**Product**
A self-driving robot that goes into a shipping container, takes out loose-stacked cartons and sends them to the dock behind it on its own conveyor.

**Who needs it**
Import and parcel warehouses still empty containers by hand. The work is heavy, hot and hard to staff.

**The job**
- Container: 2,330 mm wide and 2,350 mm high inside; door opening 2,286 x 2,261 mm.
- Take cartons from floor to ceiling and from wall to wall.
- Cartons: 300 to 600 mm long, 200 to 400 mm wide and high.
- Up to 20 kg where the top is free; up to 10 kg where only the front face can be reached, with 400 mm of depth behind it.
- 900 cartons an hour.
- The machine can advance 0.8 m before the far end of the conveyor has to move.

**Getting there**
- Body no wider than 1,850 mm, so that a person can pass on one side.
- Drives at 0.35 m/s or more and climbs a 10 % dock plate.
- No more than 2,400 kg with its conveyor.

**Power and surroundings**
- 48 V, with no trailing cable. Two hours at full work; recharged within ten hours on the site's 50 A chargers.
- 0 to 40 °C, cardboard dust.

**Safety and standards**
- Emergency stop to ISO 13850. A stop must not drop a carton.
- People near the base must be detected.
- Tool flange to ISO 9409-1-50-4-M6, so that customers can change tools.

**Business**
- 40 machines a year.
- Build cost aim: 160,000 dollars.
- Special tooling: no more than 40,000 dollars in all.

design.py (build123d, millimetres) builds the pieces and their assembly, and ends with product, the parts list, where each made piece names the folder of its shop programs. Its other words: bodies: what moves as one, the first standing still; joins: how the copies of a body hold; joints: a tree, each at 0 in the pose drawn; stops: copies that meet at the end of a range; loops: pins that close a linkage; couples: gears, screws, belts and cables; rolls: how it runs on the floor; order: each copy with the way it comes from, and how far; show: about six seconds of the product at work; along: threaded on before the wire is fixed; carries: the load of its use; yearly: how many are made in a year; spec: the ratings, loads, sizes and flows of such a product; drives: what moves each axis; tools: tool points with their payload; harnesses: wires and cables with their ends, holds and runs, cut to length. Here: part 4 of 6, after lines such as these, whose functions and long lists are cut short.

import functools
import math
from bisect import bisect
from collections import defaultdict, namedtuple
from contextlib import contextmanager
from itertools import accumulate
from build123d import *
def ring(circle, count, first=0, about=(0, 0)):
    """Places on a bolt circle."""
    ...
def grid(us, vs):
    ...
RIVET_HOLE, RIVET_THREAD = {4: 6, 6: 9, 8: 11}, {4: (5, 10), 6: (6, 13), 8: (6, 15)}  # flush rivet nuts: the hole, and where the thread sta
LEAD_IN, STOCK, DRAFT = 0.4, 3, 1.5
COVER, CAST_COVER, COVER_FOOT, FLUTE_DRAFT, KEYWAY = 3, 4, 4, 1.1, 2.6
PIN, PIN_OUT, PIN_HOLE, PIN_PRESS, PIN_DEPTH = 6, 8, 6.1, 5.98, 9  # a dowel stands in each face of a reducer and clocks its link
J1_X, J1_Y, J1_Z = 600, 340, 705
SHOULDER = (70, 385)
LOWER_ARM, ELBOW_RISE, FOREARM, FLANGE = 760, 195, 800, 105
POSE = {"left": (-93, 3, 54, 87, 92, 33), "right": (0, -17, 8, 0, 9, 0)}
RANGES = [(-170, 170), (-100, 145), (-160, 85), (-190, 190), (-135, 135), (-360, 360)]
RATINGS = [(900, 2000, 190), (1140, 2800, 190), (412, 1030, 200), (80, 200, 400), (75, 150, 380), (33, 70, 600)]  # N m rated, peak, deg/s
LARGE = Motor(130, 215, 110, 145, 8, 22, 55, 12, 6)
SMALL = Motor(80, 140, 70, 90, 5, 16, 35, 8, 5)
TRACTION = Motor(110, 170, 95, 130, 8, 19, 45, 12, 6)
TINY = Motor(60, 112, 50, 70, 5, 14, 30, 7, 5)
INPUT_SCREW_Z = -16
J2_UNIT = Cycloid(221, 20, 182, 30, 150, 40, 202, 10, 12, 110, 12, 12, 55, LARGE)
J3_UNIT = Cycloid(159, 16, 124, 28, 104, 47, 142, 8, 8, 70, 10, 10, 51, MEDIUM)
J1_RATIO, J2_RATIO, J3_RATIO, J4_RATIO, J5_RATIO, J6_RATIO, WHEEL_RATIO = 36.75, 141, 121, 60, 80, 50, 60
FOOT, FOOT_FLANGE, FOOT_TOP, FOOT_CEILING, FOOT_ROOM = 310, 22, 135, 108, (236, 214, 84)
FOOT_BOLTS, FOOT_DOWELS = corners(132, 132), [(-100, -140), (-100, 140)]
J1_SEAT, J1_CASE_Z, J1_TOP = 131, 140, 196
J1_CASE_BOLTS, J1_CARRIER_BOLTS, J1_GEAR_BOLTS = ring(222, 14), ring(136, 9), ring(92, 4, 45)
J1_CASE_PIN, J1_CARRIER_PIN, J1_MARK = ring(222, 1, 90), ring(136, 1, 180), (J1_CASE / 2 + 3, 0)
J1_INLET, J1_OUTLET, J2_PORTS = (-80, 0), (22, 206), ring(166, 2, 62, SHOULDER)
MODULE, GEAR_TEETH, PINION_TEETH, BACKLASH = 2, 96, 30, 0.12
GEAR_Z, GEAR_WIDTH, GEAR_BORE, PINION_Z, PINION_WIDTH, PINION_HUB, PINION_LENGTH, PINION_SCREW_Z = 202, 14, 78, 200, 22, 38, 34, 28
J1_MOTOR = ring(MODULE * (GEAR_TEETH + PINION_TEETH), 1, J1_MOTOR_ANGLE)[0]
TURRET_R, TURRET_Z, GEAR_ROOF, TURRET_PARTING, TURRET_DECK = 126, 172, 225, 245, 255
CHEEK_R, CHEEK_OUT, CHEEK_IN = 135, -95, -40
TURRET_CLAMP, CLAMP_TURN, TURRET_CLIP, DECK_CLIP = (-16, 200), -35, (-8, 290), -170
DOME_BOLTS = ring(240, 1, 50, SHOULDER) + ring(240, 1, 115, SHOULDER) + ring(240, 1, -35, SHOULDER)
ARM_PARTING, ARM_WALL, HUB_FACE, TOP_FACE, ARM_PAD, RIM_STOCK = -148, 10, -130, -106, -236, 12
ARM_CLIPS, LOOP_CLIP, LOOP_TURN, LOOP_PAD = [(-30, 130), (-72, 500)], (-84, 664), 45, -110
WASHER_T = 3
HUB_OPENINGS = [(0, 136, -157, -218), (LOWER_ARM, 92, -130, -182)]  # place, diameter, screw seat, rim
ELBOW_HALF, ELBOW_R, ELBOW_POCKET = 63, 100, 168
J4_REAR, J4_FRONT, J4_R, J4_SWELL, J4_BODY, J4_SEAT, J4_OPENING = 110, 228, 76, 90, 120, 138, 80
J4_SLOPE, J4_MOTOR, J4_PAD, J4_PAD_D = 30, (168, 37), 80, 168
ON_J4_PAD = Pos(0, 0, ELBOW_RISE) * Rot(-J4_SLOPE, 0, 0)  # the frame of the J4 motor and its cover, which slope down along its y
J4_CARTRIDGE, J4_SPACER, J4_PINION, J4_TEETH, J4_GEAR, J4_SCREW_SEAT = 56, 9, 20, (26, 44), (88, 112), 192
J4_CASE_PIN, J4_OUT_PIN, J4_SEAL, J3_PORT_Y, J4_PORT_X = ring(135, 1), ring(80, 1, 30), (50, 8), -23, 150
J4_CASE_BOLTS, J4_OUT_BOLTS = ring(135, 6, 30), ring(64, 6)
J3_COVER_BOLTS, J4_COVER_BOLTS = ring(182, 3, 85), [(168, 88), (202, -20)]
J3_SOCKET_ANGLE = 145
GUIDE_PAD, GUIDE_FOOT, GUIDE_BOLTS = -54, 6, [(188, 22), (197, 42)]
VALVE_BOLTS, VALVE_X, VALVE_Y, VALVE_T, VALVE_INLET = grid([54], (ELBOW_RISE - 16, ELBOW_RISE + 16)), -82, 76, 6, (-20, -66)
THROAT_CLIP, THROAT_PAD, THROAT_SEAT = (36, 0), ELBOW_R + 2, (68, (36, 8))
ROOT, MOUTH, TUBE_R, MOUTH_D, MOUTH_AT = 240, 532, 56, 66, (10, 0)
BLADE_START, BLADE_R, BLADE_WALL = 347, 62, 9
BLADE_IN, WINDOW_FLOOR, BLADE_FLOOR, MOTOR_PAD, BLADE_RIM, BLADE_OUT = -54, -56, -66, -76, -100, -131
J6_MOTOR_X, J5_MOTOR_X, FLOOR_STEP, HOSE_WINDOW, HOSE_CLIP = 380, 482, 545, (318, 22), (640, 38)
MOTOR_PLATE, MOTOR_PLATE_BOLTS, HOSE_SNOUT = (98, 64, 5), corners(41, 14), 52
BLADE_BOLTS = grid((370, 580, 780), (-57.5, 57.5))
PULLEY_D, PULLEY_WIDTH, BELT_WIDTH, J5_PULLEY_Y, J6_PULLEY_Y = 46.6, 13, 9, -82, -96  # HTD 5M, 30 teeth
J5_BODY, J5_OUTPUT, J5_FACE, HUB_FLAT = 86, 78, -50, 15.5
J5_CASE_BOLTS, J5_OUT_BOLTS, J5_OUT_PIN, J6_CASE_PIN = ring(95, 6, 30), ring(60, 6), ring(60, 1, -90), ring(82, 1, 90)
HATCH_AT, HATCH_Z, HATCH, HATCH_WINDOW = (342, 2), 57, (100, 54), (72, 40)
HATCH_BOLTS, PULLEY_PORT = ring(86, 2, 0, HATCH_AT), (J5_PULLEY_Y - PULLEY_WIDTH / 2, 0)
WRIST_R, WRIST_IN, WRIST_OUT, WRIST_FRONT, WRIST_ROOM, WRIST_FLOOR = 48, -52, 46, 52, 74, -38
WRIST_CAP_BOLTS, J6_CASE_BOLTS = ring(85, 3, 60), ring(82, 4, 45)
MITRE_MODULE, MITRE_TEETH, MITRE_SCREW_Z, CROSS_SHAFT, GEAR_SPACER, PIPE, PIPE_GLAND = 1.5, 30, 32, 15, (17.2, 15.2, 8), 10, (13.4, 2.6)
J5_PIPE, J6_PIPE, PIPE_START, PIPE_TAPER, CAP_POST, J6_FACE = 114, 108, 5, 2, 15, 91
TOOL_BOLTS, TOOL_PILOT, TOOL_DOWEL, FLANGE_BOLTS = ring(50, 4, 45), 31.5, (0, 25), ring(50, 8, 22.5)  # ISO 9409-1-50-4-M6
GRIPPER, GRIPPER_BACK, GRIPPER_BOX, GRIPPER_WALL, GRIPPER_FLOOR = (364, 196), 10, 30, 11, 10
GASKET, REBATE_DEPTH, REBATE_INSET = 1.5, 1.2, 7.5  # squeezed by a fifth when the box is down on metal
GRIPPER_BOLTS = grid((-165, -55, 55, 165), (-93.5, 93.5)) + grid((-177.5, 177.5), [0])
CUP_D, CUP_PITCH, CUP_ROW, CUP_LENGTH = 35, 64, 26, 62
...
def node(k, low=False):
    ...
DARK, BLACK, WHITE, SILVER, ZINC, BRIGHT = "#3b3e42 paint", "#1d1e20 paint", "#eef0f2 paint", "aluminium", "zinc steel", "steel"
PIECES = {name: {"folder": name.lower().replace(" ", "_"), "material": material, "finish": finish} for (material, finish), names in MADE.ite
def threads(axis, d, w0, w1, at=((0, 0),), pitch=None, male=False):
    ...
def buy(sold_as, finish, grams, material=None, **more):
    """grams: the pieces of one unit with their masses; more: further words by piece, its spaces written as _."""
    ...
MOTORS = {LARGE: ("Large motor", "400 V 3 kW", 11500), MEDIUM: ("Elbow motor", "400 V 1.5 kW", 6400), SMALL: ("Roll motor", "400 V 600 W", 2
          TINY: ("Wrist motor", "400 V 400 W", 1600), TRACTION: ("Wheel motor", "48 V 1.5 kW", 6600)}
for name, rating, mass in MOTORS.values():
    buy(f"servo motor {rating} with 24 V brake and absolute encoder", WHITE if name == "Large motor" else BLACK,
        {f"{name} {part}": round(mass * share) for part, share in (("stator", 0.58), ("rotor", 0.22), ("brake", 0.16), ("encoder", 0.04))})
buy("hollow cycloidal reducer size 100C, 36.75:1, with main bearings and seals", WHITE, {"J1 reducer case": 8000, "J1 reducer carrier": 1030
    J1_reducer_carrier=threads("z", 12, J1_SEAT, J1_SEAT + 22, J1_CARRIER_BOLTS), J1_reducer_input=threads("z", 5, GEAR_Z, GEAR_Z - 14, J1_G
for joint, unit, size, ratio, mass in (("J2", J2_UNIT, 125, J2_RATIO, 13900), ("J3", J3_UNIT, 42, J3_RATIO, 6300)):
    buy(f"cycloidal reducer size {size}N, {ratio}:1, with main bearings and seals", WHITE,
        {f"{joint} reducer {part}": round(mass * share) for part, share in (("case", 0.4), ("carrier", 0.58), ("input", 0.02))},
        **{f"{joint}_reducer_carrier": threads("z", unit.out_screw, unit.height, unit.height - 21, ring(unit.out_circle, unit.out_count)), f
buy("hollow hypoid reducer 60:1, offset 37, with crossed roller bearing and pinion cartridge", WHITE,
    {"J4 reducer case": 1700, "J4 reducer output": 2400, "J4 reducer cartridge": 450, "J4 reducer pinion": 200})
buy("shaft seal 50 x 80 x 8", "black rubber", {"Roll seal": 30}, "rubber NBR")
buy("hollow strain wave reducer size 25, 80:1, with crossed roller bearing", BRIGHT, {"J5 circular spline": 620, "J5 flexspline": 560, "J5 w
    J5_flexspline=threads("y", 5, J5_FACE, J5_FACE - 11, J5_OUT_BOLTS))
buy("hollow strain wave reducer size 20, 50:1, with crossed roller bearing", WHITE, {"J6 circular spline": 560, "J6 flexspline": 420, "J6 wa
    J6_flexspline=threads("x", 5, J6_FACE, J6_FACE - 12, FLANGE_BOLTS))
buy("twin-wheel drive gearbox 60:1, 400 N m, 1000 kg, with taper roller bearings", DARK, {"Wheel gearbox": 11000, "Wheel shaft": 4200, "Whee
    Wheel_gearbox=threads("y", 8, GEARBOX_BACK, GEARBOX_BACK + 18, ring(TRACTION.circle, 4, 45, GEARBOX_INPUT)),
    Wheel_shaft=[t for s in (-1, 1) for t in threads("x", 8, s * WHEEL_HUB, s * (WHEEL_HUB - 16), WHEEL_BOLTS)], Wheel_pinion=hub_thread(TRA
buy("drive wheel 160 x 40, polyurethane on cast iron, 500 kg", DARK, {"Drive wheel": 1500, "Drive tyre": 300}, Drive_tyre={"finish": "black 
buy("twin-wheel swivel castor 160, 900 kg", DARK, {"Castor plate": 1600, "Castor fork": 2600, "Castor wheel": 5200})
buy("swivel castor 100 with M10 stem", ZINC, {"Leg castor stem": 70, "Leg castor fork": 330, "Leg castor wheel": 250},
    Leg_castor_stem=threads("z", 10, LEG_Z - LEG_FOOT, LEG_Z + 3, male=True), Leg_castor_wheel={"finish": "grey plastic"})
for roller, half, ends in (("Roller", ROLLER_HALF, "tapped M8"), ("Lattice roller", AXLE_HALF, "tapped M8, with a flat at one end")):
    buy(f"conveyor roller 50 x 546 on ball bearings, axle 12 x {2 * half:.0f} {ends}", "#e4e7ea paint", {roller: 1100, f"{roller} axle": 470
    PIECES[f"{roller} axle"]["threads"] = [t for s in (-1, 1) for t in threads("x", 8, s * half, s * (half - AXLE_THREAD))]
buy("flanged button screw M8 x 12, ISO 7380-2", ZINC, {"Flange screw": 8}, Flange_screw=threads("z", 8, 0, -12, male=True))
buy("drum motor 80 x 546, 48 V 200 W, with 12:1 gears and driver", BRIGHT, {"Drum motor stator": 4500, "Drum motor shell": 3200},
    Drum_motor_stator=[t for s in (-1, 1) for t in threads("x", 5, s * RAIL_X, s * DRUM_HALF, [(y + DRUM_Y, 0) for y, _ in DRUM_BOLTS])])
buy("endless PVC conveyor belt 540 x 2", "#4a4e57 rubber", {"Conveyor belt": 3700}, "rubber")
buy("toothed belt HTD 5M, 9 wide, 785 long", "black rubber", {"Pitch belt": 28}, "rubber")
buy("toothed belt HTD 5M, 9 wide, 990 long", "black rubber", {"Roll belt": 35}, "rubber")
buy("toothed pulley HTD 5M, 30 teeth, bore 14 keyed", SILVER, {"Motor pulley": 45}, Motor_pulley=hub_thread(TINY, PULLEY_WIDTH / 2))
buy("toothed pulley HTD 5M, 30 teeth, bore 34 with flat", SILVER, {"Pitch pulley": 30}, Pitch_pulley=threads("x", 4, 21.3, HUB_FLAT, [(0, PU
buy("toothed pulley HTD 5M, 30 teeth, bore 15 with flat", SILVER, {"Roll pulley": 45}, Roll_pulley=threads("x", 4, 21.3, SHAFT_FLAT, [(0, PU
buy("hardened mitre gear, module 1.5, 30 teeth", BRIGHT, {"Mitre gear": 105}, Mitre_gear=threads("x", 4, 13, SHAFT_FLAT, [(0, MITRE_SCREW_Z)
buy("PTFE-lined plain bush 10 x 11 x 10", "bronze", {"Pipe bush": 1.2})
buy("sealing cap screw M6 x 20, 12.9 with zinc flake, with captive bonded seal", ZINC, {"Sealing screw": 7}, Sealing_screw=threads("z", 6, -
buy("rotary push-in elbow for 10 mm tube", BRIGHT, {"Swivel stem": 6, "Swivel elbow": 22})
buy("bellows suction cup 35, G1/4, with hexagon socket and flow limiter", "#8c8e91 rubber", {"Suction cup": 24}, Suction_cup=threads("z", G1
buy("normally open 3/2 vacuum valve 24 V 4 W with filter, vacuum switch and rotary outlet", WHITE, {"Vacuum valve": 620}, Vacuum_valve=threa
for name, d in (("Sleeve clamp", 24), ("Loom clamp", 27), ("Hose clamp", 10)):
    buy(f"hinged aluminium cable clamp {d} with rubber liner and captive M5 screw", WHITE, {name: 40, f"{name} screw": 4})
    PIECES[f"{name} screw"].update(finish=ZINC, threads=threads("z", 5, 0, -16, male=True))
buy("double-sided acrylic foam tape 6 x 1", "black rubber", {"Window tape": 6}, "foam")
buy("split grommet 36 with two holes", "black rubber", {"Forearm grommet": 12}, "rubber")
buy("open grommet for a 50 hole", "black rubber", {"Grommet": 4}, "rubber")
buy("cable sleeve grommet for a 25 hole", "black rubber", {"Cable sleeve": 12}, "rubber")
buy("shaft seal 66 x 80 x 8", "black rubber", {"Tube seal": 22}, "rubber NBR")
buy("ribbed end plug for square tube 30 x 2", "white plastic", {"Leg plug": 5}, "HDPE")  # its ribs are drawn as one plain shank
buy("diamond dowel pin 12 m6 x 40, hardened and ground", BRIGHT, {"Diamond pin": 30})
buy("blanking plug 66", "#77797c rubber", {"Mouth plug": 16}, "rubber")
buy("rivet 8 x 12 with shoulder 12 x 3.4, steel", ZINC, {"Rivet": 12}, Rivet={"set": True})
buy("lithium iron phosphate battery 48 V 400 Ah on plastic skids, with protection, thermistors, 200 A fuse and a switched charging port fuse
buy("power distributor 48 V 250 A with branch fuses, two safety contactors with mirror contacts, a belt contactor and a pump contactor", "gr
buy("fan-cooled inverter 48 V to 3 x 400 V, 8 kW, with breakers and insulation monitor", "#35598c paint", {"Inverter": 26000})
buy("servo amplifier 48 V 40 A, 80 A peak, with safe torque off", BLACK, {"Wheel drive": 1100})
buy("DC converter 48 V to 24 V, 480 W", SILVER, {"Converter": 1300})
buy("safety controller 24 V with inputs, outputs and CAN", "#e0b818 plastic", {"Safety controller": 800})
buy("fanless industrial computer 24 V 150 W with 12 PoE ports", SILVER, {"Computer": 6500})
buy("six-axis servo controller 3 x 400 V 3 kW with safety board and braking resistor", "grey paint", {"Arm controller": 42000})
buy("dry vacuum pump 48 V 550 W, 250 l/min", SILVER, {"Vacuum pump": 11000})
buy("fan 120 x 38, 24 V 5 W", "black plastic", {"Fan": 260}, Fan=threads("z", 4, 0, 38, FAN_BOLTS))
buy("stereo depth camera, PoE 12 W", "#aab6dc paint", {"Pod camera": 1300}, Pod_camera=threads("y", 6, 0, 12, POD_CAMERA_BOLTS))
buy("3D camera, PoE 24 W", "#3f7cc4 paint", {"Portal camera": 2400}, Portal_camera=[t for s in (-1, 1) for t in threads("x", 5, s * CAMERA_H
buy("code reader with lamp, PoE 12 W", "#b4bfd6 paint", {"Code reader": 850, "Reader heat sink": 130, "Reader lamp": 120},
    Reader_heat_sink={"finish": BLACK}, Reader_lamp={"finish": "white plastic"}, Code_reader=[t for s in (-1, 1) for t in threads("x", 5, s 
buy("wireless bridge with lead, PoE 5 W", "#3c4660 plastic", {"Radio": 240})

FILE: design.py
buy("safety laser scanner 24 V 4 W, 270 degrees", "black plastic", {"Scanner": 260}, Scanner=threads("z", 5, 0, 10, SCANNER_BOLTS))
buy("push button 16 mm, 24 V 2 A", "#6a6d72 plastic", {"Push button": 16}, Push_button=threads("z", 16, 0, -24, pitch=1, male=True))
buy("emergency stop button 22 mm, two opening contacts", "#8a2a26 plastic", {"Stop button": 70}, Stop_button=threads("z", 22, 0, -44, pitch=1, male=True))

buy("panel nut M16 x 1", ZINC, {"Button nut": 3}, Button_nut=threads("z", 16, 0, 3, pitch=1))
buy("panel nut M22 x 1", ZINC, {"Stop nut": 7}, Stop_nut=threads("z", 22, 0, 4, pitch=1))
buy("charging socket 48 V 50 A with pilot contact and flap", "black plastic", {"Charge socket": 220})
buy("battery isolator 48 V 250 A", "black plastic", {"Main switch": 380})
buy("service panel with an RJ45 port and two spare caps", "black plastic", {"Service ports": 160})
buy("socket panel for a pendant with stop button and enabling switch, and for 24 V accessories", "black plastic", {"Side sockets": 900},
    Side_sockets=threads("x", 4, SKIN, 14, [(SIDE_SOCKETS[0] + u, SIDE_SOCKETS[1] + v) for u, v in SIDE_SOCKET_BOLTS]))
buy("reflex light barrier 24 V", "white plastic", {"Photo eye": 40}, Photo_eye=threads("x", 5, 0, -10))
buy("prism reflector", "white plastic", {"Reflector": 25}, Reflector=threads("x", 5, 0, -10))
buy("bow handle 74, M4", SILVER, {"Handle": 25}, Handle=threads("z", 4, 0, 11, HANDLE))
for size, mass in ((4, 1), (6, 3), (8, 5)):
    buy(f"knurled flush rivet nut M{size}", ZINC, {f"Rivet nut M{size}": mass}, **{f"Rivet_nut_M{size}": threads("z", size, *(-z for z in RIVET_THREAD[size]))})
for name, standard in {"Small bearing inner": "BEARING 6802", "Small bearing outer": "BEARING 6802", "Idler bearing inner": "BEARING 6204", "Idler bearing outer": "BEARING 6204",
                       "Foot dowel": "ISO2338 12x40", "Tool dowel": "ISO2338 6x28", "Clock pin": "ISO2338 6x16", "Grease plug": "ISO4026 M8x8", "Pipe seal": "ORING 10x2", "Standoff": "STANDOFF M3x16", "Earth stud": "STUD M6x20",
                       "Jack screw": "ISO4017 M6x60", "Nut M6": "ISO4032 M6", "Lock nut M6": "ISO7040 M6", "Lock nut M8": "ISO7040 M8"}.items():
    PIECES[name] = {"bought": standard}


# ======== Where each copy goes, in the order of assembly
# Cap screws are class 12.9 with zinc flake. Screws and plugs go in with medium thread locker, flanges round a grease room with liquid gasket, and gears with grease; none of these is listed as a join
PLACES, BODIES = defaultdict(list), defaultdict(list, frame=[])
JOINS, JOINTS, COUPLES, DRIVES, STOPS, LOOPS, WHEELS, TOOLS, FLOWS, ORDER = ([] for _ in range(10))
BENCHES, HOME, TRAVEL = [ORDER], Location(), 150


def spot(frame, *xyz):
    return (frame * Pos(*xyz)).position


def heading(frame, way):
    return spot(frame, way) - frame.position


def facing(axis, sign, uv=(0, 0), w=0, turn=0):
    """A place whose z points along or against an axis, and whose x is u, turned toward v."""
    return Plane(point(axis, uv, w), point(axis, ring(2, 1, turn)[0], 0), AXES[axis] * sign).location


def copy(piece, place, body="frame"):
    PLACES[piece].append(place)
    BODIES[body].append(f"{piece}-{len(PLACES[piece])}")
    return BODIES[body][-1]


def step(copies, way):
    """way: where they come from (and how far, if it is longer than a unit), a path of moves, or how they are fitted in place."""
    how = {"in_place": way} if isinstance(way, str) else {"path": way} if isinstance(way, list) else {"from": way.normalized(), "travel": way.length if way.length > 2 else TRAVEL}
    BENCHES[-1].append({"put": list(copies), **how})
    return copies


def put(piece, place=HOME, way=Z, body="frame", **joins):
    name, = step([copy(piece, place, body)], way)
    JOINS.extend([name, other, kind] for kind, others in joins.items() for other in ([others] if isinstance(others, str) else others))
    return name


@contextmanager
def aside(group, way):
    """What is put inside this block is built on a bench, and then fitted as one."""
    BENCHES.append([])
    yield
    steps = BENCHES.pop()
    BENCHES[-1].append({"group": group, "steps": steps})
    step([f"@{group}"], way)


def screws(m, length, axis, sign, w, at, frame=HOME, body="frame", button=False, singly=False, path=None):
    """Their heads bear on w, on the side that sign gives. singly, or along a path: one after another, where room is short."""
    piece = f"{'Button' if button else 'Cap'} screw M{m}x{length}"
    PIECES[piece] = {"bought": f"ISO7380 M{m}x{length}" if button else f"ISO4762 M{m}x{length} 12.9", "finish": "blackened steel" if button else ZINC}
    names, way = [copy(piece, frame * facing(axis, sign, uv, w), body) for uv in at], heading(frame, AXES[axis] * sign)
    for batch in [[name] for name in names] if singly or path else [names]:
        step(batch, path or (way * (length + 8) if singly else way))


def rivet_nuts(m, axis, sign, w, at, sheet, frame=HOME, body="frame"):
    """Set flush into that sheet, from the side that sign gives."""
    names = step([copy(f"Rivet nut M{m}", frame * facing(axis, sign, uv, w), body) for uv in at], heading(frame, AXES[axis] * sign))
    JOINS.extend([name, sheet, "crimp"] for name in names)  # the tool bulges them behind the sheet


def earth_stud(key, sheet, place, t):
    """place: on the sheet's far face, z pointing through it and x the way that the wire leaves."""
    SOCKETS["earth", key] = put("Earth stud", place, heading(place, -Z), press=sheet), place * Pos(0, 0, t)
    put("Lock nut M6", place * Pos(0, 0, t + 1), heading(place, Z))  # it goes on over the lug only when the wires are laid


def hinge(moves, on, frame, axis, name=None, **more):
    JOINTS.append({"name": name or moves, "type": "hinge", "on": on, "moves": moves, "at": frame.position, "axis": heading(frame, axis), **more})


def fit_motor(motor, place, body, rotor_body, key_turn=0):
    name = MOTORS[motor][0]
    hinge(rotor_body, body, place, Z)
    return step([copy(f"{name} stator", place, body), copy(f"{name} rotor", place * Rot(0, 0, key_turn), rotor_body),
                 copy(f"{name} brake", place, body), copy(f"{name} encoder", place, body)], heading(place, Z))


def lock_hub(m, length, place, x, z, body):
    """A set screw whose tip bears on the shaft at (x, z) of the hub."""
    piece, side = f"Set screw M{m}x{length}", math.copysign(1, x)
    PIECES[piece] = {"bought": f"ISO4026 M{m}x{length}", "finish": "blackened steel"}
    put(piece, place * facing("x", side, (0, z), x + side * length), heading(place, X * side), body)


def key_on(piece, motor, place, body, screw_z=INPUT_SCREW_Z):
    """Slides a hub over a motor's key and locks it."""
    hub = put(piece, place, heading(place, -Z), body)
    lock_hub(motor.key - 1, motor.key, place, -motor.shaft / 2, screw_z, body)
    return hub


def screw_motor(motor, place, body, length):
    screws(motor.screw, length, "z", 1, motor.flange, ring(motor.circle, 4, 45), place, body)


def clock_pin(axis, sign, w, at, frame, body, into):
    """Pressed half way into a face of that copy, from the side that sign gives."""
    put("Clock pin", frame * facing(axis, sign, at[0], w - sign * PIN_OUT), heading(frame, AXES[axis] * sign), body, press=into)


def grease_plugs(axis, sign, w, at, frame, body):
    step([copy("Grease plug", frame * facing(axis, sign, uv, w - sign * 0.5), body) for uv in at], heading(frame, AXES[axis] * sign) * 30)


def fit_bearing(kind, place, way, shaft, shaft_body, housing, housing_body, outer_fit="press"):
    inner, outer = step([copy(f"{kind} inner", place, shaft_body), copy(f"{kind} outer", place, housing_body)], way)
    JOINS.extend([[inner, shaft, "press"], [outer, housing, outer_fit]])


def geared(follows, drive, ratio, between, **more):
    COUPLES.append({"follows": follows, "drive": drive, **({"ratio": ratio} if ratio else {}), "between": between, **more})


SIDES = {"left": -1, "right": 1}
TURN = {-1: Rot(0, 0, 180), 1: HOME}
SOCKETS, CLAMPS = {}, {}  # what the wiring needs: (copy, place)


def weld_chassis():
    floor = put("Floor plate", Pos(0, 0, FLOOR_Z))
    props = [put("Chassis rib", Pos(s * RIB_X, 0, (FLOOR_TOP + DECK_Z) / 2), weld=floor) for s in (-1, 1)]
    end_y = HALF_L - SKIN - TUBE / 2
    for x, _ in BATTERY_BOLTS:
        put("Battery hook", Pos(x, BATTERY_Y + BATTERY.size[1] / 2 + BATTERY_LIP[0], FLOOR_TOP), weld=floor)
    for s in (-1, 1):
        for x, y, turn in (*((s * POST_X, y, 90 - 90 * s) for y in SIDE_POST_YS), (s * FRONT_SKIRT_X, end_y, 90), (s * REAR_SKIRT_X, -end_y, -90)):
            props.append(put("Skirt post", Pos(x, y, FLOOR_TOP) * Rot(0, 0, turn), weld=floor))
    with aside("deck", Z):
        deck = put("Deck", Pos(0, 0, DECK_Z), weld=props)
        for side, s in SIDES.items():
            earth_stud(f"{side} deck", deck, facing("z", 1, (s * DECK_EARTH[0], DECK_EARTH[1]), DECK_Z, 90), DECK_TOP - DECK_Z)
        for x, y in CORNERS:
            column = put("Castor post", Pos(x, y, CASTOR_TOP + CASTOR_PAD), -Z, weld=deck)
            put("Castor web", Pos(0, math.copysign(WEB_Y, y), 0) * TURN[x // abs(x)], -Z, weld=[deck, column, floor, props[x > 0]])
            put("Castor pad", Pos(x, y, CASTOR_TOP), -Z, weld=column)
    bulkheads, tubes, sills = [], {}, {}
    for side, s in SIDES.items():
        sills[s] = put("Sill", TURN[s], weld=deck)
        posts = [put("Pedestal post", Pos(s * J1_X + u, J1_Y + v, DECK_TOP), weld=deck) for u, v in PEDESTAL_POSTS]
        put("Pedestal plate", Pos(s * J1_X, J1_Y, J1_Z) * Rot(0, 0, 90), weld=posts)
        put("Pod bracket", Pos(s * POD_X, 0, 0), weld=deck)
        with aside(f"{side} bulkhead", Z):
            bulkheads.append(put("Bulkhead", Pos(BAY_X if s > 0 else -PLINTH_X, 0, 0), weld=deck))
            earth_stud(f"{side} bulkhead", bulkheads[-1], facing("x", -s, BULKHEAD_EARTH, s * PLINTH_X, 90), BULKHEAD)
        tubes[s] = [put("Roof tube", facing("x", s, (y, ROOF_Z - SKIN - TUBE / 2), s * PLINTH_X),
                        weld=[bulkheads[-1], put("Cabinet post", Pos(s * POST_X, y, SLIT_TOP + SILL_T) * TURN[s], weld=sills[s])]) for y in POST_YS]
        put("Roof beam", facing("y", 1, (s * PORTAL_X, ROOF_Z - SKIN - TUBE / 2), POST_YS[0] + TUBE / 2, 90), weld=tubes[s])
    front = put("Front wall", Pos(0, SLOT_Y, 0), [Y * 100], weld=deck)
    for s in (-1, 1):
        put("Recess cheek", Pos(s * RECESS_X, (SLOT_Y + HALF_L) / 2, 0) * TURN[s], Y, weld=[front, floor])
    put("Nose", way=Y, weld=[front, *bulkheads])
    for s, bulkhead in zip((-1, 1), bulkheads):
        put("Chin gusset", Pos(s * (BAY_X - GUSSET / 2), HALF_L, CHIN_Z - GUSSET / 2) * Rot(0, 45 * s, 0), Y, weld=[front, bulkhead])
    with aside("rear wall", -Y):
        rear = put("Rear wall", weld=bulkheads)
        for piece, (x, z, *_) in (("Charge recess", LEFT_RECESS), ("Switch recess", RIGHT_RECESS)):
            put(piece, Pos(x, SKIN - HALF_L, z), Y, weld=rear)
    for (side, s), bulkhead in zip(SIDES.items(), bulkheads):
        put(f"{side.title()} roof", Pos(s * POD_X, 0, 0), weld=[bulkhead, rear, *tubes[s]])
        corner = put("Pod post", Pos(s * POST_X, FRONT_POST_Y, SLIT_TOP + SILL_T) * TURN[s], weld=sills[s])
        put("Pod hood", Pos(s * POD_X, 0, 0), weld=[bulkhead, corner])


def set_inserts():
    """The weldment gets its threads once it is coated."""
    for piece, heights in (("Skirt post", SKIRT_BOLTS), ("Cabinet post", POST_BOLTS), ("Pod post", FRONT_POST_BOLTS)):
        for k, place in enumerate(PLACES[piece], 1):
            rivet_nuts(6, "x", 1, TUBE / 2, [(0, z - place.position.Z) for z in heights], f"{piece}-{k}", place)
    for k, s in enumerate((-1, 1), 1):
        rivet_nuts(8, "z", 1, ROOF_Z - SKIN, grid([s * PORTAL_X], PORTAL_BOLTS), f"Roof beam-{k}")
    put("Cable sleeve", Pos(PORTAL_X, PORTAL_Y, ROOF_Z - SKIN - TUBE), -Z, press="Roof beam-2")


def fit_running_gear():
    """Each corner hangs on four screws from below; a toe jack under the rib beside it lifts it for a change."""
    for k, (x, y) in enumerate(CASTORS, 1):
        place, fork, wheel = Pos(x, y, 0), f"castor {k} swivel", f"castor {k} wheel"
        axle = place * Pos(0, -CASTOR_TRAIL, CASTOR_D / 2)
        WHEELS.append([wheel, step([copy("Castor plate", place), copy("Castor fork", place, fork), copy("Castor wheel", axle, wheel)], -Z)[2]])
        screws(12, 25, "z", -1, CASTOR_TOP - 8, CASTOR_BOLTS, place)
        hinge(fork, "frame", place * Pos(0, 0, 188), Z)
        hinge(wheel, fork, axle, -X)
    for side, s in SIDES.items():
        f, wheel, rotor = Pos(s * CORNER_X, CORNER_Y, 0), f"{side} wheel", f"{side} wheel rotor"
        axle, at_motor = f * Pos(0, *WHEEL_AXLE), f * facing("y", -1, GEARBOX_INPUT, GEARBOX_BACK)
        WHEELS.append([wheel])
        with aside(f"{side} wheel module", Z * -250):
            _, shaft = step([copy("Wheel gearbox", f), copy("Wheel shaft", f, wheel)], Z)
            with aside(f"{side} wheel motor", Y * -200):
                motor = fit_motor(TRACTION, at_motor, "frame", rotor)
                pinion = key_on("Wheel pinion", TRACTION, at_motor, rotor)
            screw_motor(TRACTION, at_motor, "frame", 25)
            for end, turn in TURN.items():
                WHEELS[-1].append(step([copy("Drive wheel", axle * turn, wheel), copy("Drive tyre", axle * turn, wheel)], X * end)[1])
                screws(8, 20, "x", end, end * (WHEEL_HUB + WHEEL_WEB), WHEEL_BOLTS, f, wheel)
        screws(12, 25, "z", -1, CASTOR_TOP - GEARBOX_PLATE, CASTOR_BOLTS, f)
        hinge(wheel, "frame", axle, -X)
        geared(rotor, wheel, WHEEL_RATIO, [pinion, shaft], unit=True)
        DRIVES.append({"joint": wheel, "by": motor[:2], "rated": 240, "peak": 400, "speed": 300, "brake": True})
        SOCKETS[side, "wheel"] = motor[2], at_motor


def shims(s, at):
    for uv in at:
        put("Bay shim", facing("x", 1, uv, DROP_IN if s > 0 else -BAY_X, 90), Z * 40)


def fit_unit(piece, unit, place, way, length):
    name = put(piece, place, [Z * 30, way * 500] if unit is CONTROLLER else way)
    SOCKETS[piece, len(PLACES[piece])] = name, place
    screws(unit.screw, length, "z", 1, 4, unit_bolts(unit), place, path=[Z * 320, way * 500] if unit is CONTROLLER else None)


def fit_fan(key, place):
    """place: on the inner face of the wall, z pointing in."""
    SOCKETS["fan", key] = put("Fan", place, [heading(place, Z) * 4, Z * -150, heading(place, Z) * 100]), place
    screws(4, 10, "z", -1, -SKIN, FAN_BOLTS, place, button=True)


def fit_electrics():
    for s in (-1, 1):  # the scanners hang head down
        place = facing("z", -1, (s * SCANNER[0], -s * SCANNER[1]), SLOT_TOP)
        SOCKETS["scanner", s] = put("Scanner", place, [Z * -3, Y * -s * TRAVEL]), place
        screws(5, 10, "z", -1, -SKIN, SCANNER_BOLTS, place, button=True, path=[Z * 40, X * s * TRAVEL])
    for k, (x, z) in enumerate(REAR_FANS):
        fit_fan(k, facing("y", 1, (x, z), SKIN - HALF_L))
    for k, (piece, nut_piece, uv) in enumerate([*(("Push button", "Button nut", uv) for uv in BUTTONS), ("Stop button", "Stop nut", STOP_BUTTON)]):
        SOCKETS["button", k] = put(piece, facing("y", -1, uv, -HALF_L), -Y), facing("y", -1, uv, -HALF_L)
        put(nut_piece, facing("y", 1, uv, SKIN - HALF_L), [Y * 200, X * 400])
    for piece, (x, z, *_), u, width in (("Charge socket", LEFT_RECESS, 0, 100), ("Service ports", RIGHT_RECESS, PORTS_X, 116), ("Main switch", RIGHT_RECESS, SWITCH_X, 76)):
        place, bolts = Pos(x + u, RECESS_DEPTH - HALF_L, z), grid((7 - width / 2, width / 2 - 7), [0])
        rivet_nuts(4, "y", -1, 0, bolts, "Switch recess-1" if x > 0 else "Charge recess-1", place)
        SOCKETS[piece, 1] = put(piece, place, -Y), place
        screws(4, 16, "y", -1, -5, bolts, place, button=True)
    place = Pos(0, BATTERY_Y, FLOOR_TOP)
    SOCKETS["Battery", 1] = put("Battery", place, Y * -2 * HALF_L), place
    screws(BATTERY.screw, 25, "z", 1, BATTERY_LIP[1], BATTERY_BOLTS, place, path=[Z * 40, Y * -TRAVEL])
    with aside("shelf", Z):
        shelf = put("Shelf", Pos(0, 0, SHELF_Z))
        board = Pos(*BOARD_AT, SHELF_Z + BOARD_LIFT)
        JOINS.extend([name, shelf, "press"] for name in step([copy("Standoff", board * Pos(u, v, -BOARD_LIFT - SHELF_T)) for u, v in BOARD_BOLTS], -Z))
        put("Relay board", board)
        screws(3, 8, "z", 1, 1.6, BOARD_BOLTS, board)
        for piece, unit, x, y in SHELF_UNITS:
            fit_unit(piece, unit, Pos(x, y, SHELF_Z), Z, 10)
    step([copy("Bay bar", Pos(0, y, z)) for y, z in BAY_BARS], Z)
    for k, s in enumerate((-1, 1), 1):
        shims(s, grid(SHELF_BOLTS, [SHELF_Z - 28]) + BAY_BARS)
        screws(6, 12, "x", s, s * PLINTH_X, grid(SHELF_BOLTS, [SHELF_Z - 28]), button=True)
        grommets = step([copy("Grommet", Pos(s * BAY_X, y, z) * TURN[s]) for y, z in CABLE_HOLES], X * s)
        JOINS.extend([grommet, f"Bulkhead-{k}", "snap"] for grommet in grommets)
        for pane in (UPRIGHT, SLOPE):
            place = Pos(s * POD_X, 0, 0) * pane
            with aside(f"window {len(PLACES['Window']) + 1}", [heading(place, -Y) * 10, X * s * 500]):
                put("Window tape", place, heading(place, Y), glue=[put("Window", place), f"Pod hood-{k}"])
        for level, seat_place in enumerate(POD_SEATS):
            place = Pos(s * POD_X, 0, 0) * seat_place
            SOCKETS["pod", s, level] = put("Pod camera", place, X * s), place
            screws(6, 12, "y", -1, -4, POD_CAMERA_BOLTS, place, button=True, singly=True)
        fit_unit("Arm controller", CONTROLLER, Pos(s * CONTROLLER_AT[0], CONTROLLER_AT[1], DECK_TOP), X * s, 16)
        rivet_nuts(PUMP.screw, "x", s, s * PLINTH_X, PUMP_BOLTS, f"Bulkhead-{k}")
        fit_unit("Vacuum pump", PUMP, Pos(s * PLINTH_X, *PUMP_AT) * Rot(0, 90 * s, 0), X * s, 16)
        screws(6, 12, "x", s, s * PLINTH_X, BAY_BARS[-1:], button=True, path=[X * s * 40, Y * -160, X * s * 500])
        screws(6, 12, "x", s, s * PLINTH_X, BAY_BARS[:-1], button=True, singly=True)
        step([copy("Side bar", Pos(0, y, z) * TURN[s]) for y, z in SIDE_BARS], X * s)
        screws(6, 10, "x", -s, s * BAY_X, SIDE_BARS, button=True)


def fit_portal():
    with aside("portal", Z):
        posts = []
        for s in (-1, 1):
            foot = put("Portal foot", Pos(s * PORTAL_X, 0, ROOF_Z))
            posts.append(put("Portal post", Pos(s * PORTAL_X, PORTAL_Y, ROOF_Z + PORTAL_FOOT) * TURN[s], weld=foot))
            put("Portal brace", Pos(s * PORTAL_X, BRACE_Y, ROOF_Z + PORTAL_FOOT) * Rot(BRACE_ANGLE, 0, -90), Y, weld=[foot, posts[-1]])
        bar = put("Portal bar", facing("x", 1, (PORTAL_Y, BAR_Z), -PORTAL_X, 90), weld=posts)
    screws(8, 25, "z", 1, ROOF_Z + PORTAL_FOOT, both_sides(grid([PORTAL_X], PORTAL_BOLTS)), button=True)
    for holder, parts, half, z, up in (("Camera yoke", ["Portal camera"], CAMERA_HALF, CAMERA_Z - 12, 1),
                                       ("Reader yoke", ["Code reader", "Reader lamp", "Reader heat sink"], READER_HALF, READER_Z, -1)):
        base, place = facing("z", up, (0, PORTAL_Y), BAR_Z + up * PORTAL_TUBE / 2), Pos(0, PORTAL_Y, z)
        rivet_nuts(6, "z", 1, 0, YOKE_BOLTS, bar, base)
        if up > 0:
            put("Camera plate", base)
            base *= Pos(0, 0, CAMERA_PLATE[1])
        put(holder, base, Z * up)
        screws(6, 25 if up > 0 else 16, "z", 1, 4, YOKE_BOLTS, base, button=True)
        SOCKETS[parts[0], 1] = step([copy(piece, place) for piece in parts], Z * up)[-1], place
        for s in (-1, 1):
            screws(5, 12, "x", s, s * (half + 4), YOKE_SIDE_BOLTS, place, button=True)
    place = Pos(RADIO_X, PORTAL_Y - PORTAL_TUBE / 2, BAR_Z)
    rivet_nuts(4, "y", -1, 0, grid((-46, 46), [0]), bar, place)
    SOCKETS["Radio", 1] = put("Radio", place, -Y), place
    screws(4, 16, "y", -1, -6, grid((-46, 46), [0]), place, button=True)


def fit_belt():
    """To change a unit on the shelf, belt and plinth top are unhitched, unplugged and lifted off together, by six screws."""
    web = RAIL_X + RAIL_WEB
    with aside("plinth top", Z):
        plinth = put("Plinth top", Pos(0, 0, PLINTH_Z))
        earth_stud("plinth", plinth, facing("z", -1, PLINTH_EARTH, PLINTH_Z, 180), TRAY)
        rivet_nuts(6, "z", 1, PLINTH_Z, RAIL_FOOT_BOLTS, plinth)
        for s in (-1, 1):
            rivet_nuts(6, "x", s, s * DROP_IN, grid(PLINTH_BOLTS, [PLINTH_Z - 28]), plinth)
    for s in (-1, 1):
        shims(s, grid(PLINTH_BOLTS, [PLINTH_Z - 28]))
        screws(6, 20, "x", s, s * PLINTH_X, grid(PLINTH_BOLTS, [PLINTH_Z - 28]), button=True)
    with aside("belt", Z):
        bed = put("Belt bed", Pos(0, 0, DRUM_Z + DRUM_D / 2))
        for s in (-1, 1):
            rivet_nuts(6, "x", s, s * RAIL_X, BED_BOLTS, bed)
        put("Left rail", Pos(-RAIL_X, 0, 0), -X)
        drum, idler = Pos(0, -DRUM_Y, DRUM_Z), (DRUM_Y, DRUM_Z)
        motor = step([copy("Drum motor stator", drum), copy("Drum motor shell", drum, "belt drum")], X)
        with aside("idler", X):
            shell = put("Idler shell", facing("x", 1, idler), Z, "belt idler")
            hubs = {s: put("Idler hub", facing("x", s, idler, s * DRUM_HALF), X * s, "belt idler", weld=shell) for s in (-1, 1)}
            axle = put("Idler axle", facing("x", 1, idler), X)
            for s, hub in hubs.items():
                fit_bearing("Idler bearing", facing("x", -s, idler, s * DRUM_HALF), X * s, axle, "frame", hub, "belt idler")
        belt = put("Conveyor belt", facing("x", 1, idler), X)
        put("Right rail", Pos(RAIL_X, 0, 0), X)
        put("Nose guard", way=Y)
        for s in (-1, 1):
            for y in RAIL_FEET:
                with aside(f"rail foot {len(PLACES['Rail foot']) + 1}", [X * -s * 2, Z * -8]):
                    rivet_nuts(6, "x", s, s * RAIL_X, [(y, FOOT_BOLT_Z)], put("Rail foot", Pos(0, y, 0) * TURN[s]))
            screws(6, 20, "x", s, s * web, BED_BOLTS + grid(RAIL_FEET, [FOOT_BOLT_Z]), button=True)
            screws(6, 12, "x", s, s * web, RAIL_END_BOLTS, button=True)
            screws(5, 10, "x", s, s * web, DRUM_BOLTS, button=True)
            jack = s * (web + TAKE_UP_BAR / 2), DRUM_Z
            put("Tension slider", Pos(point("y", jack, DRUM_Y)), X * s)
            screws(8, 30, "x", s, s * (web + TAKE_UP_BAR), [idler], button=True)
            put("Tension lug", Pos(point("y", jack, LUG_Y)), X * s)
            screws(5, 20, "x", s, s * (web + TAKE_UP_BAR), LUG_BOLTS, Pos(0, LUG_Y, DRUM_Z), button=True)
            put("Nut M6", facing("y", -1, jack, LUG_Y - TAKE_UP_BAR / 2), X * s)
            put("Jack screw", facing("y", -1, jack, DRUM_Y - SLIDER / 2 - JACK_SCREW), [Y * -(JACK_SCREW + 4), X * s * TRAVEL])
            places = [EYE_Y, *GUIDE_YS] if s > 0 else [EYE_Y]
            step([copy("Rail bracket", Pos(0, y, 0) * TURN[s]) for y in places], X * s)
            screws(5, 10, "x", s, s * (web + BRACKET_T), grid(places, BRACKET_BOLTS[:1]), button=True)
            put("Photo eye" if s < 0 else "Reflector", Pos(s * BRACKET_X, EYE_Y, BRACKET_BOLTS[1]) * TURN[s])
            if s > 0:
                put("Side guide", Pos(BRACKET_X, 0, 0))
            screws(5, 10, "x", s, s * (BRACKET_X + BRACKET_T), grid(places, BRACKET_BOLTS[1:]), button=True)
    screws(6, 16, "z", 1, PLINTH_Z + 4, RAIL_FOOT_BOLTS, button=True)
    hinge("belt drum", "frame", drum, X)
    hinge("belt idler", "frame", Pos(0, *idler), X)
    geared("belt idler", "belt drum", None, [shell, motor[1]], belt=belt)
    DRIVES.append({"joint": "belt drum", "by": motor, "rated": 15, "peak": 30, "speed": 690})


def arm_frames(side):
    """The frames of foot, turret, lower arm, elbow, forearm, wrist and hand. Elbow and forearm count x from J3; wrist and hand from the wrist centre."""
    q = POSE[side]
    moves = [Pos(SIDES[side] * J1_X, J1_Y, J1_Z) * Rot(0, 0, 90), Rot(0, 0, q[0]), Pos(SHOULDER[0], 0, SHOULDER[1]) * Rot(0, q[1], 0), Pos(0, 0, LOWER_ARM) * Rot(0, q[2], 0),
             Pos(0, 0, ELBOW_RISE) * Rot(q[3], 0, 0), Pos(FOREARM, 0, 0) * Rot(0, q[4], 0), Rot(q[5], 0, 0)]
    return list(accumulate(moves, lambda a, b: a * b))

class Arm:
    """Builds one arm from the foot outward."""

    def __init__(self, side):
        self.side, self.frames = side, arm_frames(side)
        self.links = ["frame", *(f"{side} {link}" for link in ("turret", "lower arm", "elbow", "forearm", "wrist", "hand"))]

    def axis(self, k, way, offset, motor, at_motor, **more):
        name, drawn, (rated, peak, speed) = f"{self.side} J{k}", POSE[self.side][k - 1], RATINGS[k - 1]
        hinge(self.links[k], self.links[k - 1], self.frames[k] * Pos(way * offset), way, name, range=[end - drawn for end in RANGES[k - 1]])
        DRIVES.append({"joint": name, "by": motor[:2], "rated": rated, "peak": peak, "speed": speed, "brake": True, **more})
        SOCKETS[self.side, k] = motor[2], at_motor
        return name

    def clamp(self, key, piece, k, place, height, ear=24, length=None):
        """length: of the screw, for a clamp that doesn't bring its own."""
        place, body = self.frames[k] * place, self.links[k]
        own = [] if length else [copy(f"{piece} screw", place * Pos(ear, 0, 9), body)]
        CLAMPS[self.side, key] = step([copy(piece, place, body), *own], heading(place, Z))[0], place * Pos(0, 0, height)
        if length:
            screws(5, length, "z", 1, 9, [(ear, 0)], place, body)

    def waist(self):
        (f0, f1), turret_body, gear_body, rotor = self.frames[:2], self.links[1], f"{self.side} J1 gear", f"{self.side} J1 rotor"
        case, carrier, sleeve_in = step([copy("J1 reducer case", f1, turret_body), copy("J1 reducer carrier", f0), copy("J1 reducer input", f1, gear_body)], Z)
        put("Cable tube", f0 * Pos(0, 0, J1_SEAT), glue=carrier)  # retaining compound, which also keeps the grease in
        gear = put("Centre gear", f1 * Pos(0, 0, GEAR_Z), Z, gear_body)
        screws(5, 25, "z", 1, GEAR_Z + GEAR_WIDTH, J1_GEAR_BOLTS, f1, gear_body)
        clock_pin("z", 1, TURRET_Z, J1_CASE_PIN, f1, turret_body, case)
        clock_pin("z", -1, J1_SEAT, J1_CARRIER_PIN, f0, "frame", carrier)
        with aside(turret_body, Z):
            put("Tube seal", f1 * Pos(0, 0, GEAR_ROOF), -Z, turret_body, press=put("Turret", f1, Z, turret_body))
            for port in (("z", 1, TURRET_DECK + STOCK, [J1_INLET]), ("y", -1, -TURRET_R, [J1_OUTLET]), ("y", 1, CHEEK_IN, J2_PORTS)):
                grease_plugs(*port, f1, turret_body)
        screws(10, 35, "z", -1, J1_CASE_Z + 11, J1_CASE_BOLTS, f1, turret_body)
        put("Foot", f0, -Z)
        screws(12, 40, "z", -1, FOOT_CEILING, J1_CARRIER_BOLTS, f0)
        self.clamp("waist", "Loom clamp", 1, facing("y", 1, TURRET_CLIP, CHEEK_IN, 180), 26)
        at_motor = f1 * Pos(*J1_MOTOR, TURRET_DECK) * Rot(0, 0, 180)
        with aside(f"{self.side} J1 motor", Z):
            motor = fit_motor(LARGE, at_motor, turret_body, rotor, 180 / PINION_TEETH)
            pinion = key_on("Pinion", LARGE, at_motor * Pos(0, 0, PINION_Z - TURRET_DECK) * Rot(0, 0, 180 / PINION_TEETH), rotor, PINION_SCREW_Z)
        screw_motor(LARGE, at_motor, turret_body, 25)
        hinge(gear_body, turret_body, f1 * Pos(0, 0, 185), Z)
        geared(gear_body, self.axis(1, Z, 165, motor, at_motor), J1_RATIO, [sleeve_in, carrier], unit=True)
        geared(rotor, gear_body, -GEAR_TEETH / PINION_TEETH, [pinion, gear])
        self.clamp("turret", "Sleeve clamp", 1, facing("y", -1, TURRET_CLAMP, -TURRET_R, CLAMP_TURN), 24)

    def cycloid(self, k, unit, ratio, face, housed, carried, lengths, socket_angle):
        """A reducer whose case sits in link housed, with its motor; its carrier belongs to link carried."""
        rotor, centre = f"{self.side} J{k} rotor", self.frames[k].position
        case_frame, carrier_frame = (Location(centre, self.frames[link].orientation) for link in (housed, carried))
        at_case, at_motor = case_frame * facing("y", -1, w=face), case_frame * facing("y", 1, w=face + unit.wall, turn=socket_angle + 90)
        at_carrier = carrier_frame * facing("y", -1, w=face)
        with aside(f"{self.side} J{k} reducer", heading(at_case, Z)):
            case, carrier = step([copy(f"J{k} reducer case", at_case, self.links[housed]), copy(f"J{k} reducer carrier", at_carrier, self.links[carried])], Z)
            clock_pin("z", -1, 0, case_pin(unit), at_case, self.links[housed], case)
            clock_pin("z", 1, unit.height, carrier_pin(unit), at_carrier, self.links[carried], carrier)
        screws(unit.screw, lengths, "z", 1, unit.thick, ring(unit.circle, unit.count), at_case, self.links[housed])
        with aside(f"{self.side} J{k} motor", heading(at_motor, Z)):
            motor = fit_motor(unit.motor, at_motor, self.links[housed], rotor)
            gear = key_on(f"J{k} reducer input", unit.motor, at_motor, rotor)
        screw_motor(unit.motor, at_motor, self.links[housed], 25)
        geared(rotor, self.axis(k, Y, face, motor, at_motor), ratio, [gear, carrier], unit=True)

    def bolt_hub(self, k, unit, joint, length):
        (z, opening, screw_seat, rim), f, body = HUB_OPENINGS[k], self.frames[2], self.links[2]
        put(f"{joint} washer", f * facing("y", -1, (0, z), screw_seat), heading(f, -Y), body)
        screws(unit.out_screw, length, "y", -1, screw_seat - WASHER_T, ring(unit.out_circle, unit.out_count, 0, (0, z)), f, body)
        put(f"{joint} cap", f * facing("y", -1, (0, z), rim), heading(f, -Y), body)
        screws(4, 8, "y", -1, rim - 2, ring(opening + 13, 3, 90, (0, z)), f, body)

    def shoulder(self):
        self.cycloid(2, J2_UNIT, J2_RATIO, CHEEK_OUT, 1, 2, 40, 90)
        put("Lower arm", self.frames[2], heading(self.frames[2], -Y), self.links[2])
        self.bolt_hub(0, J2_UNIT, "Shoulder", 40)
        for key, uv in zip(("arm low", "arm high"), ARM_CLIPS):
            self.clamp(key, "Sleeve clamp", 2, facing("y", -1, uv, ARM_PAD, 180), 24)
        self.clamp("loop", "Sleeve clamp", 2, facing("y", 1, LOOP_CLIP, LOOP_PAD, LOOP_TURN), 24)

    def elbow(self):
        f, body, rotor = self.frames[3], self.links[3], f"{self.side} J4 rotor"
        with aside(body, heading(f, Y)):
            self.elbow_casting = put("Elbow", f, Z, body)
            for axis, mouth, end, at in ELBOW_PORTS:
                grease_plugs(axis, math.copysign(1, mouth - end), mouth, [at], f, body)
            self.cycloid(3, J3_UNIT, -J3_RATIO, -ELBOW_HALF, 3, 2, 30, J3_SOCKET_ANGLE)
            CLAMPS[self.side, "ring"] = put("Ring guide", f, heading(f, -Y), body), f * IN_GUIDE * Rot(90, 0, 0)
            screws(5, 16, "y", -1, GUIDE_PAD - GUIDE_FOOT, GUIDE_BOLTS, f, body)
            self.clamp("throat", "Sleeve clamp", 3, facing("z", 1, THROAT_CLIP, THROAT_PAD, 90), 24)
        self.bolt_hub(1, J3_UNIT, "Elbow", 35)
        at_case, at_motor = f * Pos(0, 0, ELBOW_RISE), f * ON_J4_PAD * facing("y", 1, J4_MOTOR, J4_INPUT_Y)
        with aside(f"{self.side} J4 reducer", heading(f, X)):
            case, output = step([copy("J4 reducer case", at_case, body), copy("J4 reducer output", self.frames[4], self.links[4])], Z)
            clock_pin("x", -1, J4_FRONT, J4_CASE_PIN, at_case, body, case)
            clock_pin("x", 1, ROOT + 3, J4_OUT_PIN, self.frames[4], self.links[4], output)
        screws(5, 20, "x", 1, J4_FRONT + 9, J4_CASE_BOLTS, at_case, body)
        _, pinion = step([copy("J4 reducer cartridge", at_motor, body), copy("J4 reducer pinion", at_motor, rotor)], heading(at_motor, Z))
        motor = fit_motor(SMALL, at_motor, body, rotor)
        screw_motor(SMALL, at_motor, body, 25)
        geared(rotor, self.axis(4, X, 214, motor, at_motor), J4_RATIO, [pinion, output], unit=True)

    def wrist_motor(self, k, x, pulley_y):
        f, body, rotor = self.frames[4], self.links[4], f"{self.side} J{k} rotor"
        at_motor = f * facing("y", 1, (x, 0), MOTOR_PAD, 180)
        with aside(f"{self.side} J{k} motor", heading(f, -Y)):
            put("Motor plate", at_motor, Z, body)
            motor = fit_motor(TINY, at_motor, body, rotor)
            screw_motor(TINY, at_motor, body, 12)
            pulley = key_on("Motor pulley", TINY, at_motor * Pos(0, 0, pulley_y - PULLEY_WIDTH - MOTOR_PAD), rotor, PULLEY_WIDTH / 2)
        shared = MOTOR_PLATE_BOLTS[1] if k == 6 else None
        screws(5, 16, "z", -1, -MOTOR_PLATE[2], [uv for uv in MOTOR_PLATE_BOLTS if uv != shared], at_motor, body)
        if shared:
            self.clamp("guide", "Hose guide", 4, facing("y", -1, (x - shared[0], shared[1]), MOTOR_PAD - MOTOR_PLATE[2], -90) * Pos(-24, 0, 0), 22, length=25)
        return motor, at_motor, pulley

    def forearm_and_wrist(self):
        (f4, f5, f6), (fore, wrist, hand), side = self.frames[4:], self.links[4:], self.side
        pitch_in, cross, roll_in = f"{side} J5 input", f"{side} cross shaft", f"{side} J6 input"
        tip, out, ahead = f4 * Pos(FOREARM, 0, 0), heading(f4, -Y), heading(f5, X)
        with aside(fore, heading(f4, X)):
            casting = put("Forearm", f4, Z, fore)
            place = f4 * facing("x", 1, w=ROOT + 4)
            CLAMPS[side, "forearm"] = put("Forearm grommet", place, heading(f4, -X), fore, press=casting), place * Pos(0, 10, 7) * Rot(90, 0, 0)
        screws(6, 65, "x", -1, J4_SCREW_SEAT, J4_OUT_BOLTS, f4, fore)
        put("Roll seal", f4 * facing("x", -1, w=J4_SEAT), heading(f4, -X), self.links[3], press=self.elbow_casting)
        self.clamp("hose", "Hose clamp", 4, facing("y", -1, HOSE_CLIP, BLADE_FLOOR, -90), 22)
        _, flexspline, generator = step([copy("J5 circular spline", tip, fore), copy("J5 flexspline", f5, wrist), copy("J5 wave generator", tip, pitch_in)], out)
        screws(4, 20, "y", -1, BLADE_FLOOR - 9, J5_CASE_BOLTS, tip, fore)
        with aside(wrist, -out):
            housing = put("Wrist housing", f5, Z, wrist)
            clock_pin("y", -1, J5_FACE, J5_OUT_PIN, f5, wrist, housing)
            at_shaft = f5 * facing("y", -1, turn=90)
            shaft = copy("Cross shaft", at_shaft * Pos(0, 0, 18), cross)
            fit_bearing("Small bearing", f5 * facing("y", 1, w=J5_FACE), out, shaft, cross, housing, wrist)
            step([shaft], out)
            put("Pipe bush", at_shaft * Pos(0, 0, 8 + SHAFT_LENGTH), out, cross, glue=shaft)
        screws(5, 20, "y", 1, WRIST_FLOOR, J5_OUT_BOLTS, f5, wrist)
        fit_bearing("Small bearing", tip * facing("y", 1, w=J6_PULLEY_Y + 1), out, shaft, cross, generator, pitch_in, "glue")  # a slip fit with retaining compound, so that no press force goes through the reducer
        put("Gear spacer", at_shaft * Pos(0, 0, 37), -out, cross)
        driver = put("Mitre gear", at_shaft, -out, cross)
        lock_hub(4, 6, at_shaft, SHAFT_FLAT, MITRE_SCREW_Z, cross)
        grease_plugs("z", 1, WRIST_R, [(0, -MITRE_SCREW_Z)], f5, wrist)
        with aside(f"{side} J6 reducer", ahead):
            at_input = f5 * facing("x", 1)
            roll_case, roll_spline, roll_generator = step([copy("J6 circular spline", f5, wrist), copy("J6 flexspline", f6, hand), copy("J6 wave generator", at_input, roll_in)], ahead)
            clock_pin("x", -1, WRIST_FRONT, J6_CASE_PIN, f5, wrist, roll_case)
            follower = put("Mitre gear", at_input, -ahead, roll_in)
            lock_hub(4, 6, at_input, SHAFT_FLAT, MITRE_SCREW_Z, roll_in)
        screws(5, 20, "x", 1, WRIST_FRONT + 11, J6_CASE_BOLTS, f5, wrist)
        cap = put("Wrist cap", f5, -out, wrist)
        screws(4, 10, "y", 1, WRIST_OUT + 4, WRIST_CAP_BOLTS, f5, wrist)
        pitch_pipe = put("Pitch pipe", f5 * facing("y", -1, w=-PIPE_START), out, wrist, glue=cap)  # both pipes are bonded and sealed with retaining compound, and come out warm
        put("Roll pipe", f5 * facing("x", 1, w=PIPE_START), ahead, wrist, glue=cap)
        *pitch_motor, pitch_driver = self.wrist_motor(5, J5_MOTOR_X, J5_PULLEY_Y)
        *roll_motor, roll_driver = self.wrist_motor(6, J6_MOTOR_X, J6_PULLEY_Y)
        for piece, k, y, body, (length, radius), place, motor_pulley in (("Pitch", 5, J5_PULLEY_Y, pitch_in, (5, HUB_FLAT), tip * facing("y", -1), pitch_driver),
                                                                         ("Roll", 6, J6_PULLEY_Y, cross, (6, SHAFT_FLAT), at_shaft, roll_driver)):
            pulley = put(f"{piece} pulley", place * Pos(0, 0, -y), out, body)
            lock_hub(4, length, place, radius, PULLEY_WIDTH / 2 - y, body)
            # The endless belt goes on together with that pulley while the motor plate is slack, and its teeth are left out
            belt = put(f"{piece} belt", tip * facing("y", -1, w=y - PULLEY_WIDTH / 2), "wound", fore)
            geared(f"{side} J{k} rotor", body, None, [motor_pulley, pulley], belt=belt)
        grease_plugs("x", 1, FOREARM + BLADE_R, [PULLEY_PORT], f4, fore)
        place = facing("y", -1, w=J6_PULLEY_Y - PULLEY_WIDTH - 1)
        stem, elbow = step([copy("Swivel stem", f5 * place, wrist), copy("Swivel elbow", tip * place, fore)], out)
        SOCKETS[side, "swivel"] = elbow, tip * place
        JOINS.append([stem, pitch_pipe, "press"])  # a push-in collet with its own seal, backed by the cover
        hinge(pitch_in, fore, tip * Pos(0, -75, 0), Y)
        hinge(cross, wrist, f5 * Pos(0, J5_FACE + 2, 0), Y)
        hinge(roll_in, wrist, f5 * Pos(WRIST_FRONT, 0, 0), X)
        geared(pitch_in, self.axis(5, Y, -66, *pitch_motor), -J5_RATIO, [generator, flexspline], unit=True)
        geared(roll_in, self.axis(6, X, 70, *roll_motor, **{"with": f"{side} J5"}), -J6_RATIO, [roll_generator, roll_spline], unit=True)
        geared(cross, roll_in, 1, [driver, follower])  # the J6 motor also makes up for each turn of J5, which the ratio leaves out
        self.forearm = casting

    def gripper(self):
        body, ahead = self.links[6], heading(self.frames[6], X)
        flange, tool = (self.frames[6] * facing("x", 1, w=w) for w in (J6_FACE, FLANGE))
        disc = put("Tool flange", flange, ahead, body)
        screws(5, 16, "z", 1, FLANGE_T - 7, FLANGE_BOLTS, flange, body)
        put("Tool dowel", tool * Pos(*TOOL_DOWEL, -FLANGE_T - 7), ahead, body, press=disc)
        put("Seal bush", tool, ahead, body)
        put("Pipe seal", tool * Pos(0, 0, 3 + PIPE_GLAND[1] / 2), ahead, body)
        put("Gripper back", tool, ahead, body)
        step([copy("Sealing screw", tool * Pos(u, v, GRIPPER_BACK + 1), body) for u, v in TOOL_BOLTS], ahead)
        put("Gripper gasket", tool * Pos(0, 0, GRIPPER_BACK + (REBATE_DEPTH - GASKET) / 2), ahead, body)
        box = put("Suction box", tool * Pos(0, 0, GRIPPER_BACK), ahead, body)
        screws(4, 16, "z", -1, 0, GRIPPER_BOLTS, tool, body, singly=True)
        step([copy("Suction cup", tool * Pos(u, v, CUP_FACE), body) for u, v in CUPS], ahead)
        TOOLS.append({"on": box, "at": spot(tool, 0, 0, CUP_FACE + CUP_LENGTH), "payload_kg": 20})  # taken by its top; by its face, a carton 400 deep may weigh 10 kg
        # From a cup to the swivel; hoses lead on to valve and pump
        FLOWS.append({"of": "air", "bar": -0.4, "in": spot(tool, CUP_PITCH / 2, 0, CUP_FACE - 4), "out": spot(self.frames[5], 0, 3 - PIPE_START - J5_PIPE, 0), "bore": 3})

    def valve(self):
        f, body = self.frames[3], self.links[3]
        put("Valve bracket", f, heading(f, -X), body)
        screws(6, 16, "x", -1, J4_REAR - VALVE_T, VALVE_BOLTS, f, body)
        place = f * Pos(VALVE_X, VALVE_Y, ELBOW_RISE + 5)
        SOCKETS[self.side, "valve"] = put("Vacuum valve", place, heading(f, -X), body), place
        screws(5, 12, "y", 1, VALVE_T, grid((-22, 22), [0]), place, body)

    def covers(self):
        for piece, k, sign, foot, at in (("Shoulder dome", 1, 1, CHEEK_IN, DOME_BOLTS), ("Elbow dome", 3, 1, ELBOW_HALF, J3_COVER_BOLTS),
                                         ("Roll motor cover", 3, 1, J4_PAD, J4_COVER_BOLTS), ("Blade cover", 4, -1, BLADE_RIM, BLADE_BOLTS)):
            place = self.frames[k] * (ON_J4_PAD if piece == "Roll motor cover" else HOME)
            put(piece, place, heading(place, Y * sign), self.links[k])
            screws(4, 12, "y", sign, foot + COVER_FOOT * sign, at, place, self.links[k])
        put("Forearm hatch", self.frames[4] * Pos(0, 0, HATCH_Z), heading(self.frames[4], Z), self.links[4])
        screws(4, 10, "z", 1, HATCH_Z + 2, HATCH_BOLTS, self.frames[4], self.links[4], button=True)
        put("Mouth plug", self.frames[4] * facing("x", 1, MOUTH_AT, MOUTH), heading(self.frames[4], X), self.links[4], press=self.forearm)

    def build(self):
        """The arm is built and tested on a bench. It goes on and comes off whole: four screws, the deck clamp, and its loom's plug and hose."""
        plate = f"Pedestal plate-{1 + (self.side == 'right')}"
        for piece, (u, v) in zip(("Foot dowel", "Diamond pin"), FOOT_DOWELS):
            put(piece, self.frames[0] * Pos(u, v, -22), press=plate)
        self.clamp("deck", "Loom clamp", 0, facing("z", 1, (DECK_CLIP, 0), DECK_TOP - J1_Z, -90), 26)
        with aside(f"{self.side} arm", Z):
            self.waist()
            self.shoulder()
            self.elbow()
            self.forearm_and_wrist()
            self.valve()
            self.covers()
            self.gripper()
        for u, v in FOOT_BOLTS:
            screws(16, 45, "z", 1, FOOT_FLANGE, [(u, v)], self.frames[0], path=[Z * 50, heading(self.frames[0], Y * v / 2)])


def close_body():
    for side, s in SIDES.items():
        put("Handle", Pos(s * POD_X, 0, ROOF_Z))
        screws(4, 10, "z", -1, ROOF_Z - SKIN, HANDLE, Pos(s * POD_X, 0, 0), button=True)
    put("Rear skirt", Pos(0, -HALF_L, 0), -Y)
    screws(6, 16, "y", -1, -HALF_L, both_sides(grid([REAR_SKIRT_X], SKIRT_BOLTS)), button=True)
    for side, s in SIDES.items():
        put("Side skirt", HOME if s > 0 else Pos(0, 0, FLOOR_TOP + DECK_TOP) * Rot(0, 180, 0), X * s)
        screws(6, 16, "y", 1, HALF_L, grid([s * FRONT_SKIRT_X], SKIRT_BOLTS), button=True)
        with aside(f"{side} wall", X * s):
            place = Pos(INNER_X if s > 0 else -HALF_W, 0, 0)
            earth_stud(f"{side} wall", put(f"{side.title()} wall", place), facing("x", -s, WALL_EARTH, s * HALF_W), SKIN)
            fit_fan(side, facing("x", -s, SIDE_FAN, s * INNER_X))
            if s < 0:
                SOCKETS["Side sockets", 1] = put("Side sockets", place, X), place
                screws(4, 10, "x", -1, 0, SIDE_SOCKET_BOLTS, place * Pos(0, *SIDE_SOCKETS), button=True)
        screws(6, 16, "x", s, s * HALF_W, grid(SIDE_POST_YS, SKIRT_BOLTS) + SIDE_WALL_BOLTS, button=True)


LEGS = dict(zip(LEG_NODES, ("first leg", "second leg", "third leg", "fourth leg")))


def link(side, kind, k):
    return f"{side} {kind} link {k + 1}"


def axle_body(k):
    return LEGS.get(k, link("left", "long", k))


def slider_body(side, k):
    return link(side, "short", k) if k < ROLLER_COUNT else link(side, "long", k - 1)


def in_layer(s, outer):
    """The middle of the inner or outer layer of links."""
    return s * (ROLLER_HALF + LINK_PLAY + LINK_T / 2 + outer * (LINK_T + LINK_PLAY))


def fit_roller(uv, body, piece="Roller", turn=HOME):
    name = f"{piece.lower()} {len(PLACES[piece]) + 1}"
    step([copy(f"{piece} axle", Pos(0, *uv) * turn, body), copy(piece, Pos(0, *uv), name)], Z)
    hinge(name, body, Pos(0, *uv), X)


def fit_lattice(side, s):
    """Long links run down and back from the axles, short ones up to the next axle. Each side folds by itself, so the line can curve."""
    last, on_pin = ROLLER_COUNT, lambda uv: Pos(s * (ROLLER_HALF + PIVOT_GRIP / 2), *uv)
    middles = [(node(k + 0.5)[0], node(k + 0.5)[1] - LATTICE / 2) for k in range(last)]
    with aside(f"{side} lattice", X * s):
        links = {}
        for kind, lean in LINK_LEANS.items():
            pieces = ["Keyed link" if link(side, kind, k) == axle_body(k) else f"{kind.title()} link" for k in range(last)]
            links[kind] = step([copy(pieces[k], Pos(in_layer(s, kind == "long"), *uv) * lean, link(side, kind, k)) for k, uv in enumerate(middles)], X * s)
        pivots = [*enumerate(middles), *((k, node(k, True)) for k in range(last) if k not in LEGS)]
        rivets = step([copy("Rivet", facing("x", s, uv, s * AXLE_HALF), link(side, "short", k)) for k, uv in pivots], X * s)
        JOINS.extend([rivet, links["short"][k], "stake"] for rivet, (k, _) in zip(rivets, pivots))
    put("Link spacer", facing("x", 1, node(last), in_layer(s, True) - LINK_T / 2), X * s, LEGS[last])
    step([copy("Flange screw", facing("x", s, node(k), s * AXLE_HALF), axle_body(k)) for k in range(last) if k not in LEGS], X * s)
    for k in range(last):
        long, short = link(side, "long", k), link(side, "short", k)
        if (side, k) == ("left", 0):
            hinge(long, LEGS[0], on_pin(node(0)), X, "fold", range=[0, FOLD], holds_by="hand")
        elif long != axle_body(k):
            hinge(long, axle_body(k), on_pin(node(k)), X)
        hinge(short, long, on_pin(middles[k]), X)
        if side == "left":
            hinge(axle_body(k + 1), short, on_pin(node(k + 1)), X)
        else:
            LOOPS.append({"between": [short, axle_body(k + 1)], "at": on_pin(node(k + 1)).position, "axis": X})
        if k:
            LOOPS.append({"between": [short, link(side, "long", k - 1)], "at": on_pin(node(k, True)).position, "axis": X})


def leg_places(y):
    return {side: Pos(s * (LEG_X + LEG / 2), y, 0) for side, s in SIDES.items()}


def weld_legs(piece, y, body):
    brace, tubes = put("Leg brace", facing("x", 1, (y, LEG_BRACE_Z), -LEG_X), Z, body), {}
    for side, place in leg_places(y).items():
        tubes[side] = put(piece, place * Pos(0, 0, LEG_Z), X * SIDES[side], body, weld=brace)
        put("Leg foot", place * Pos(0, 0, LEG_Z), -Z, body, weld=tubes[side])
    return tubes
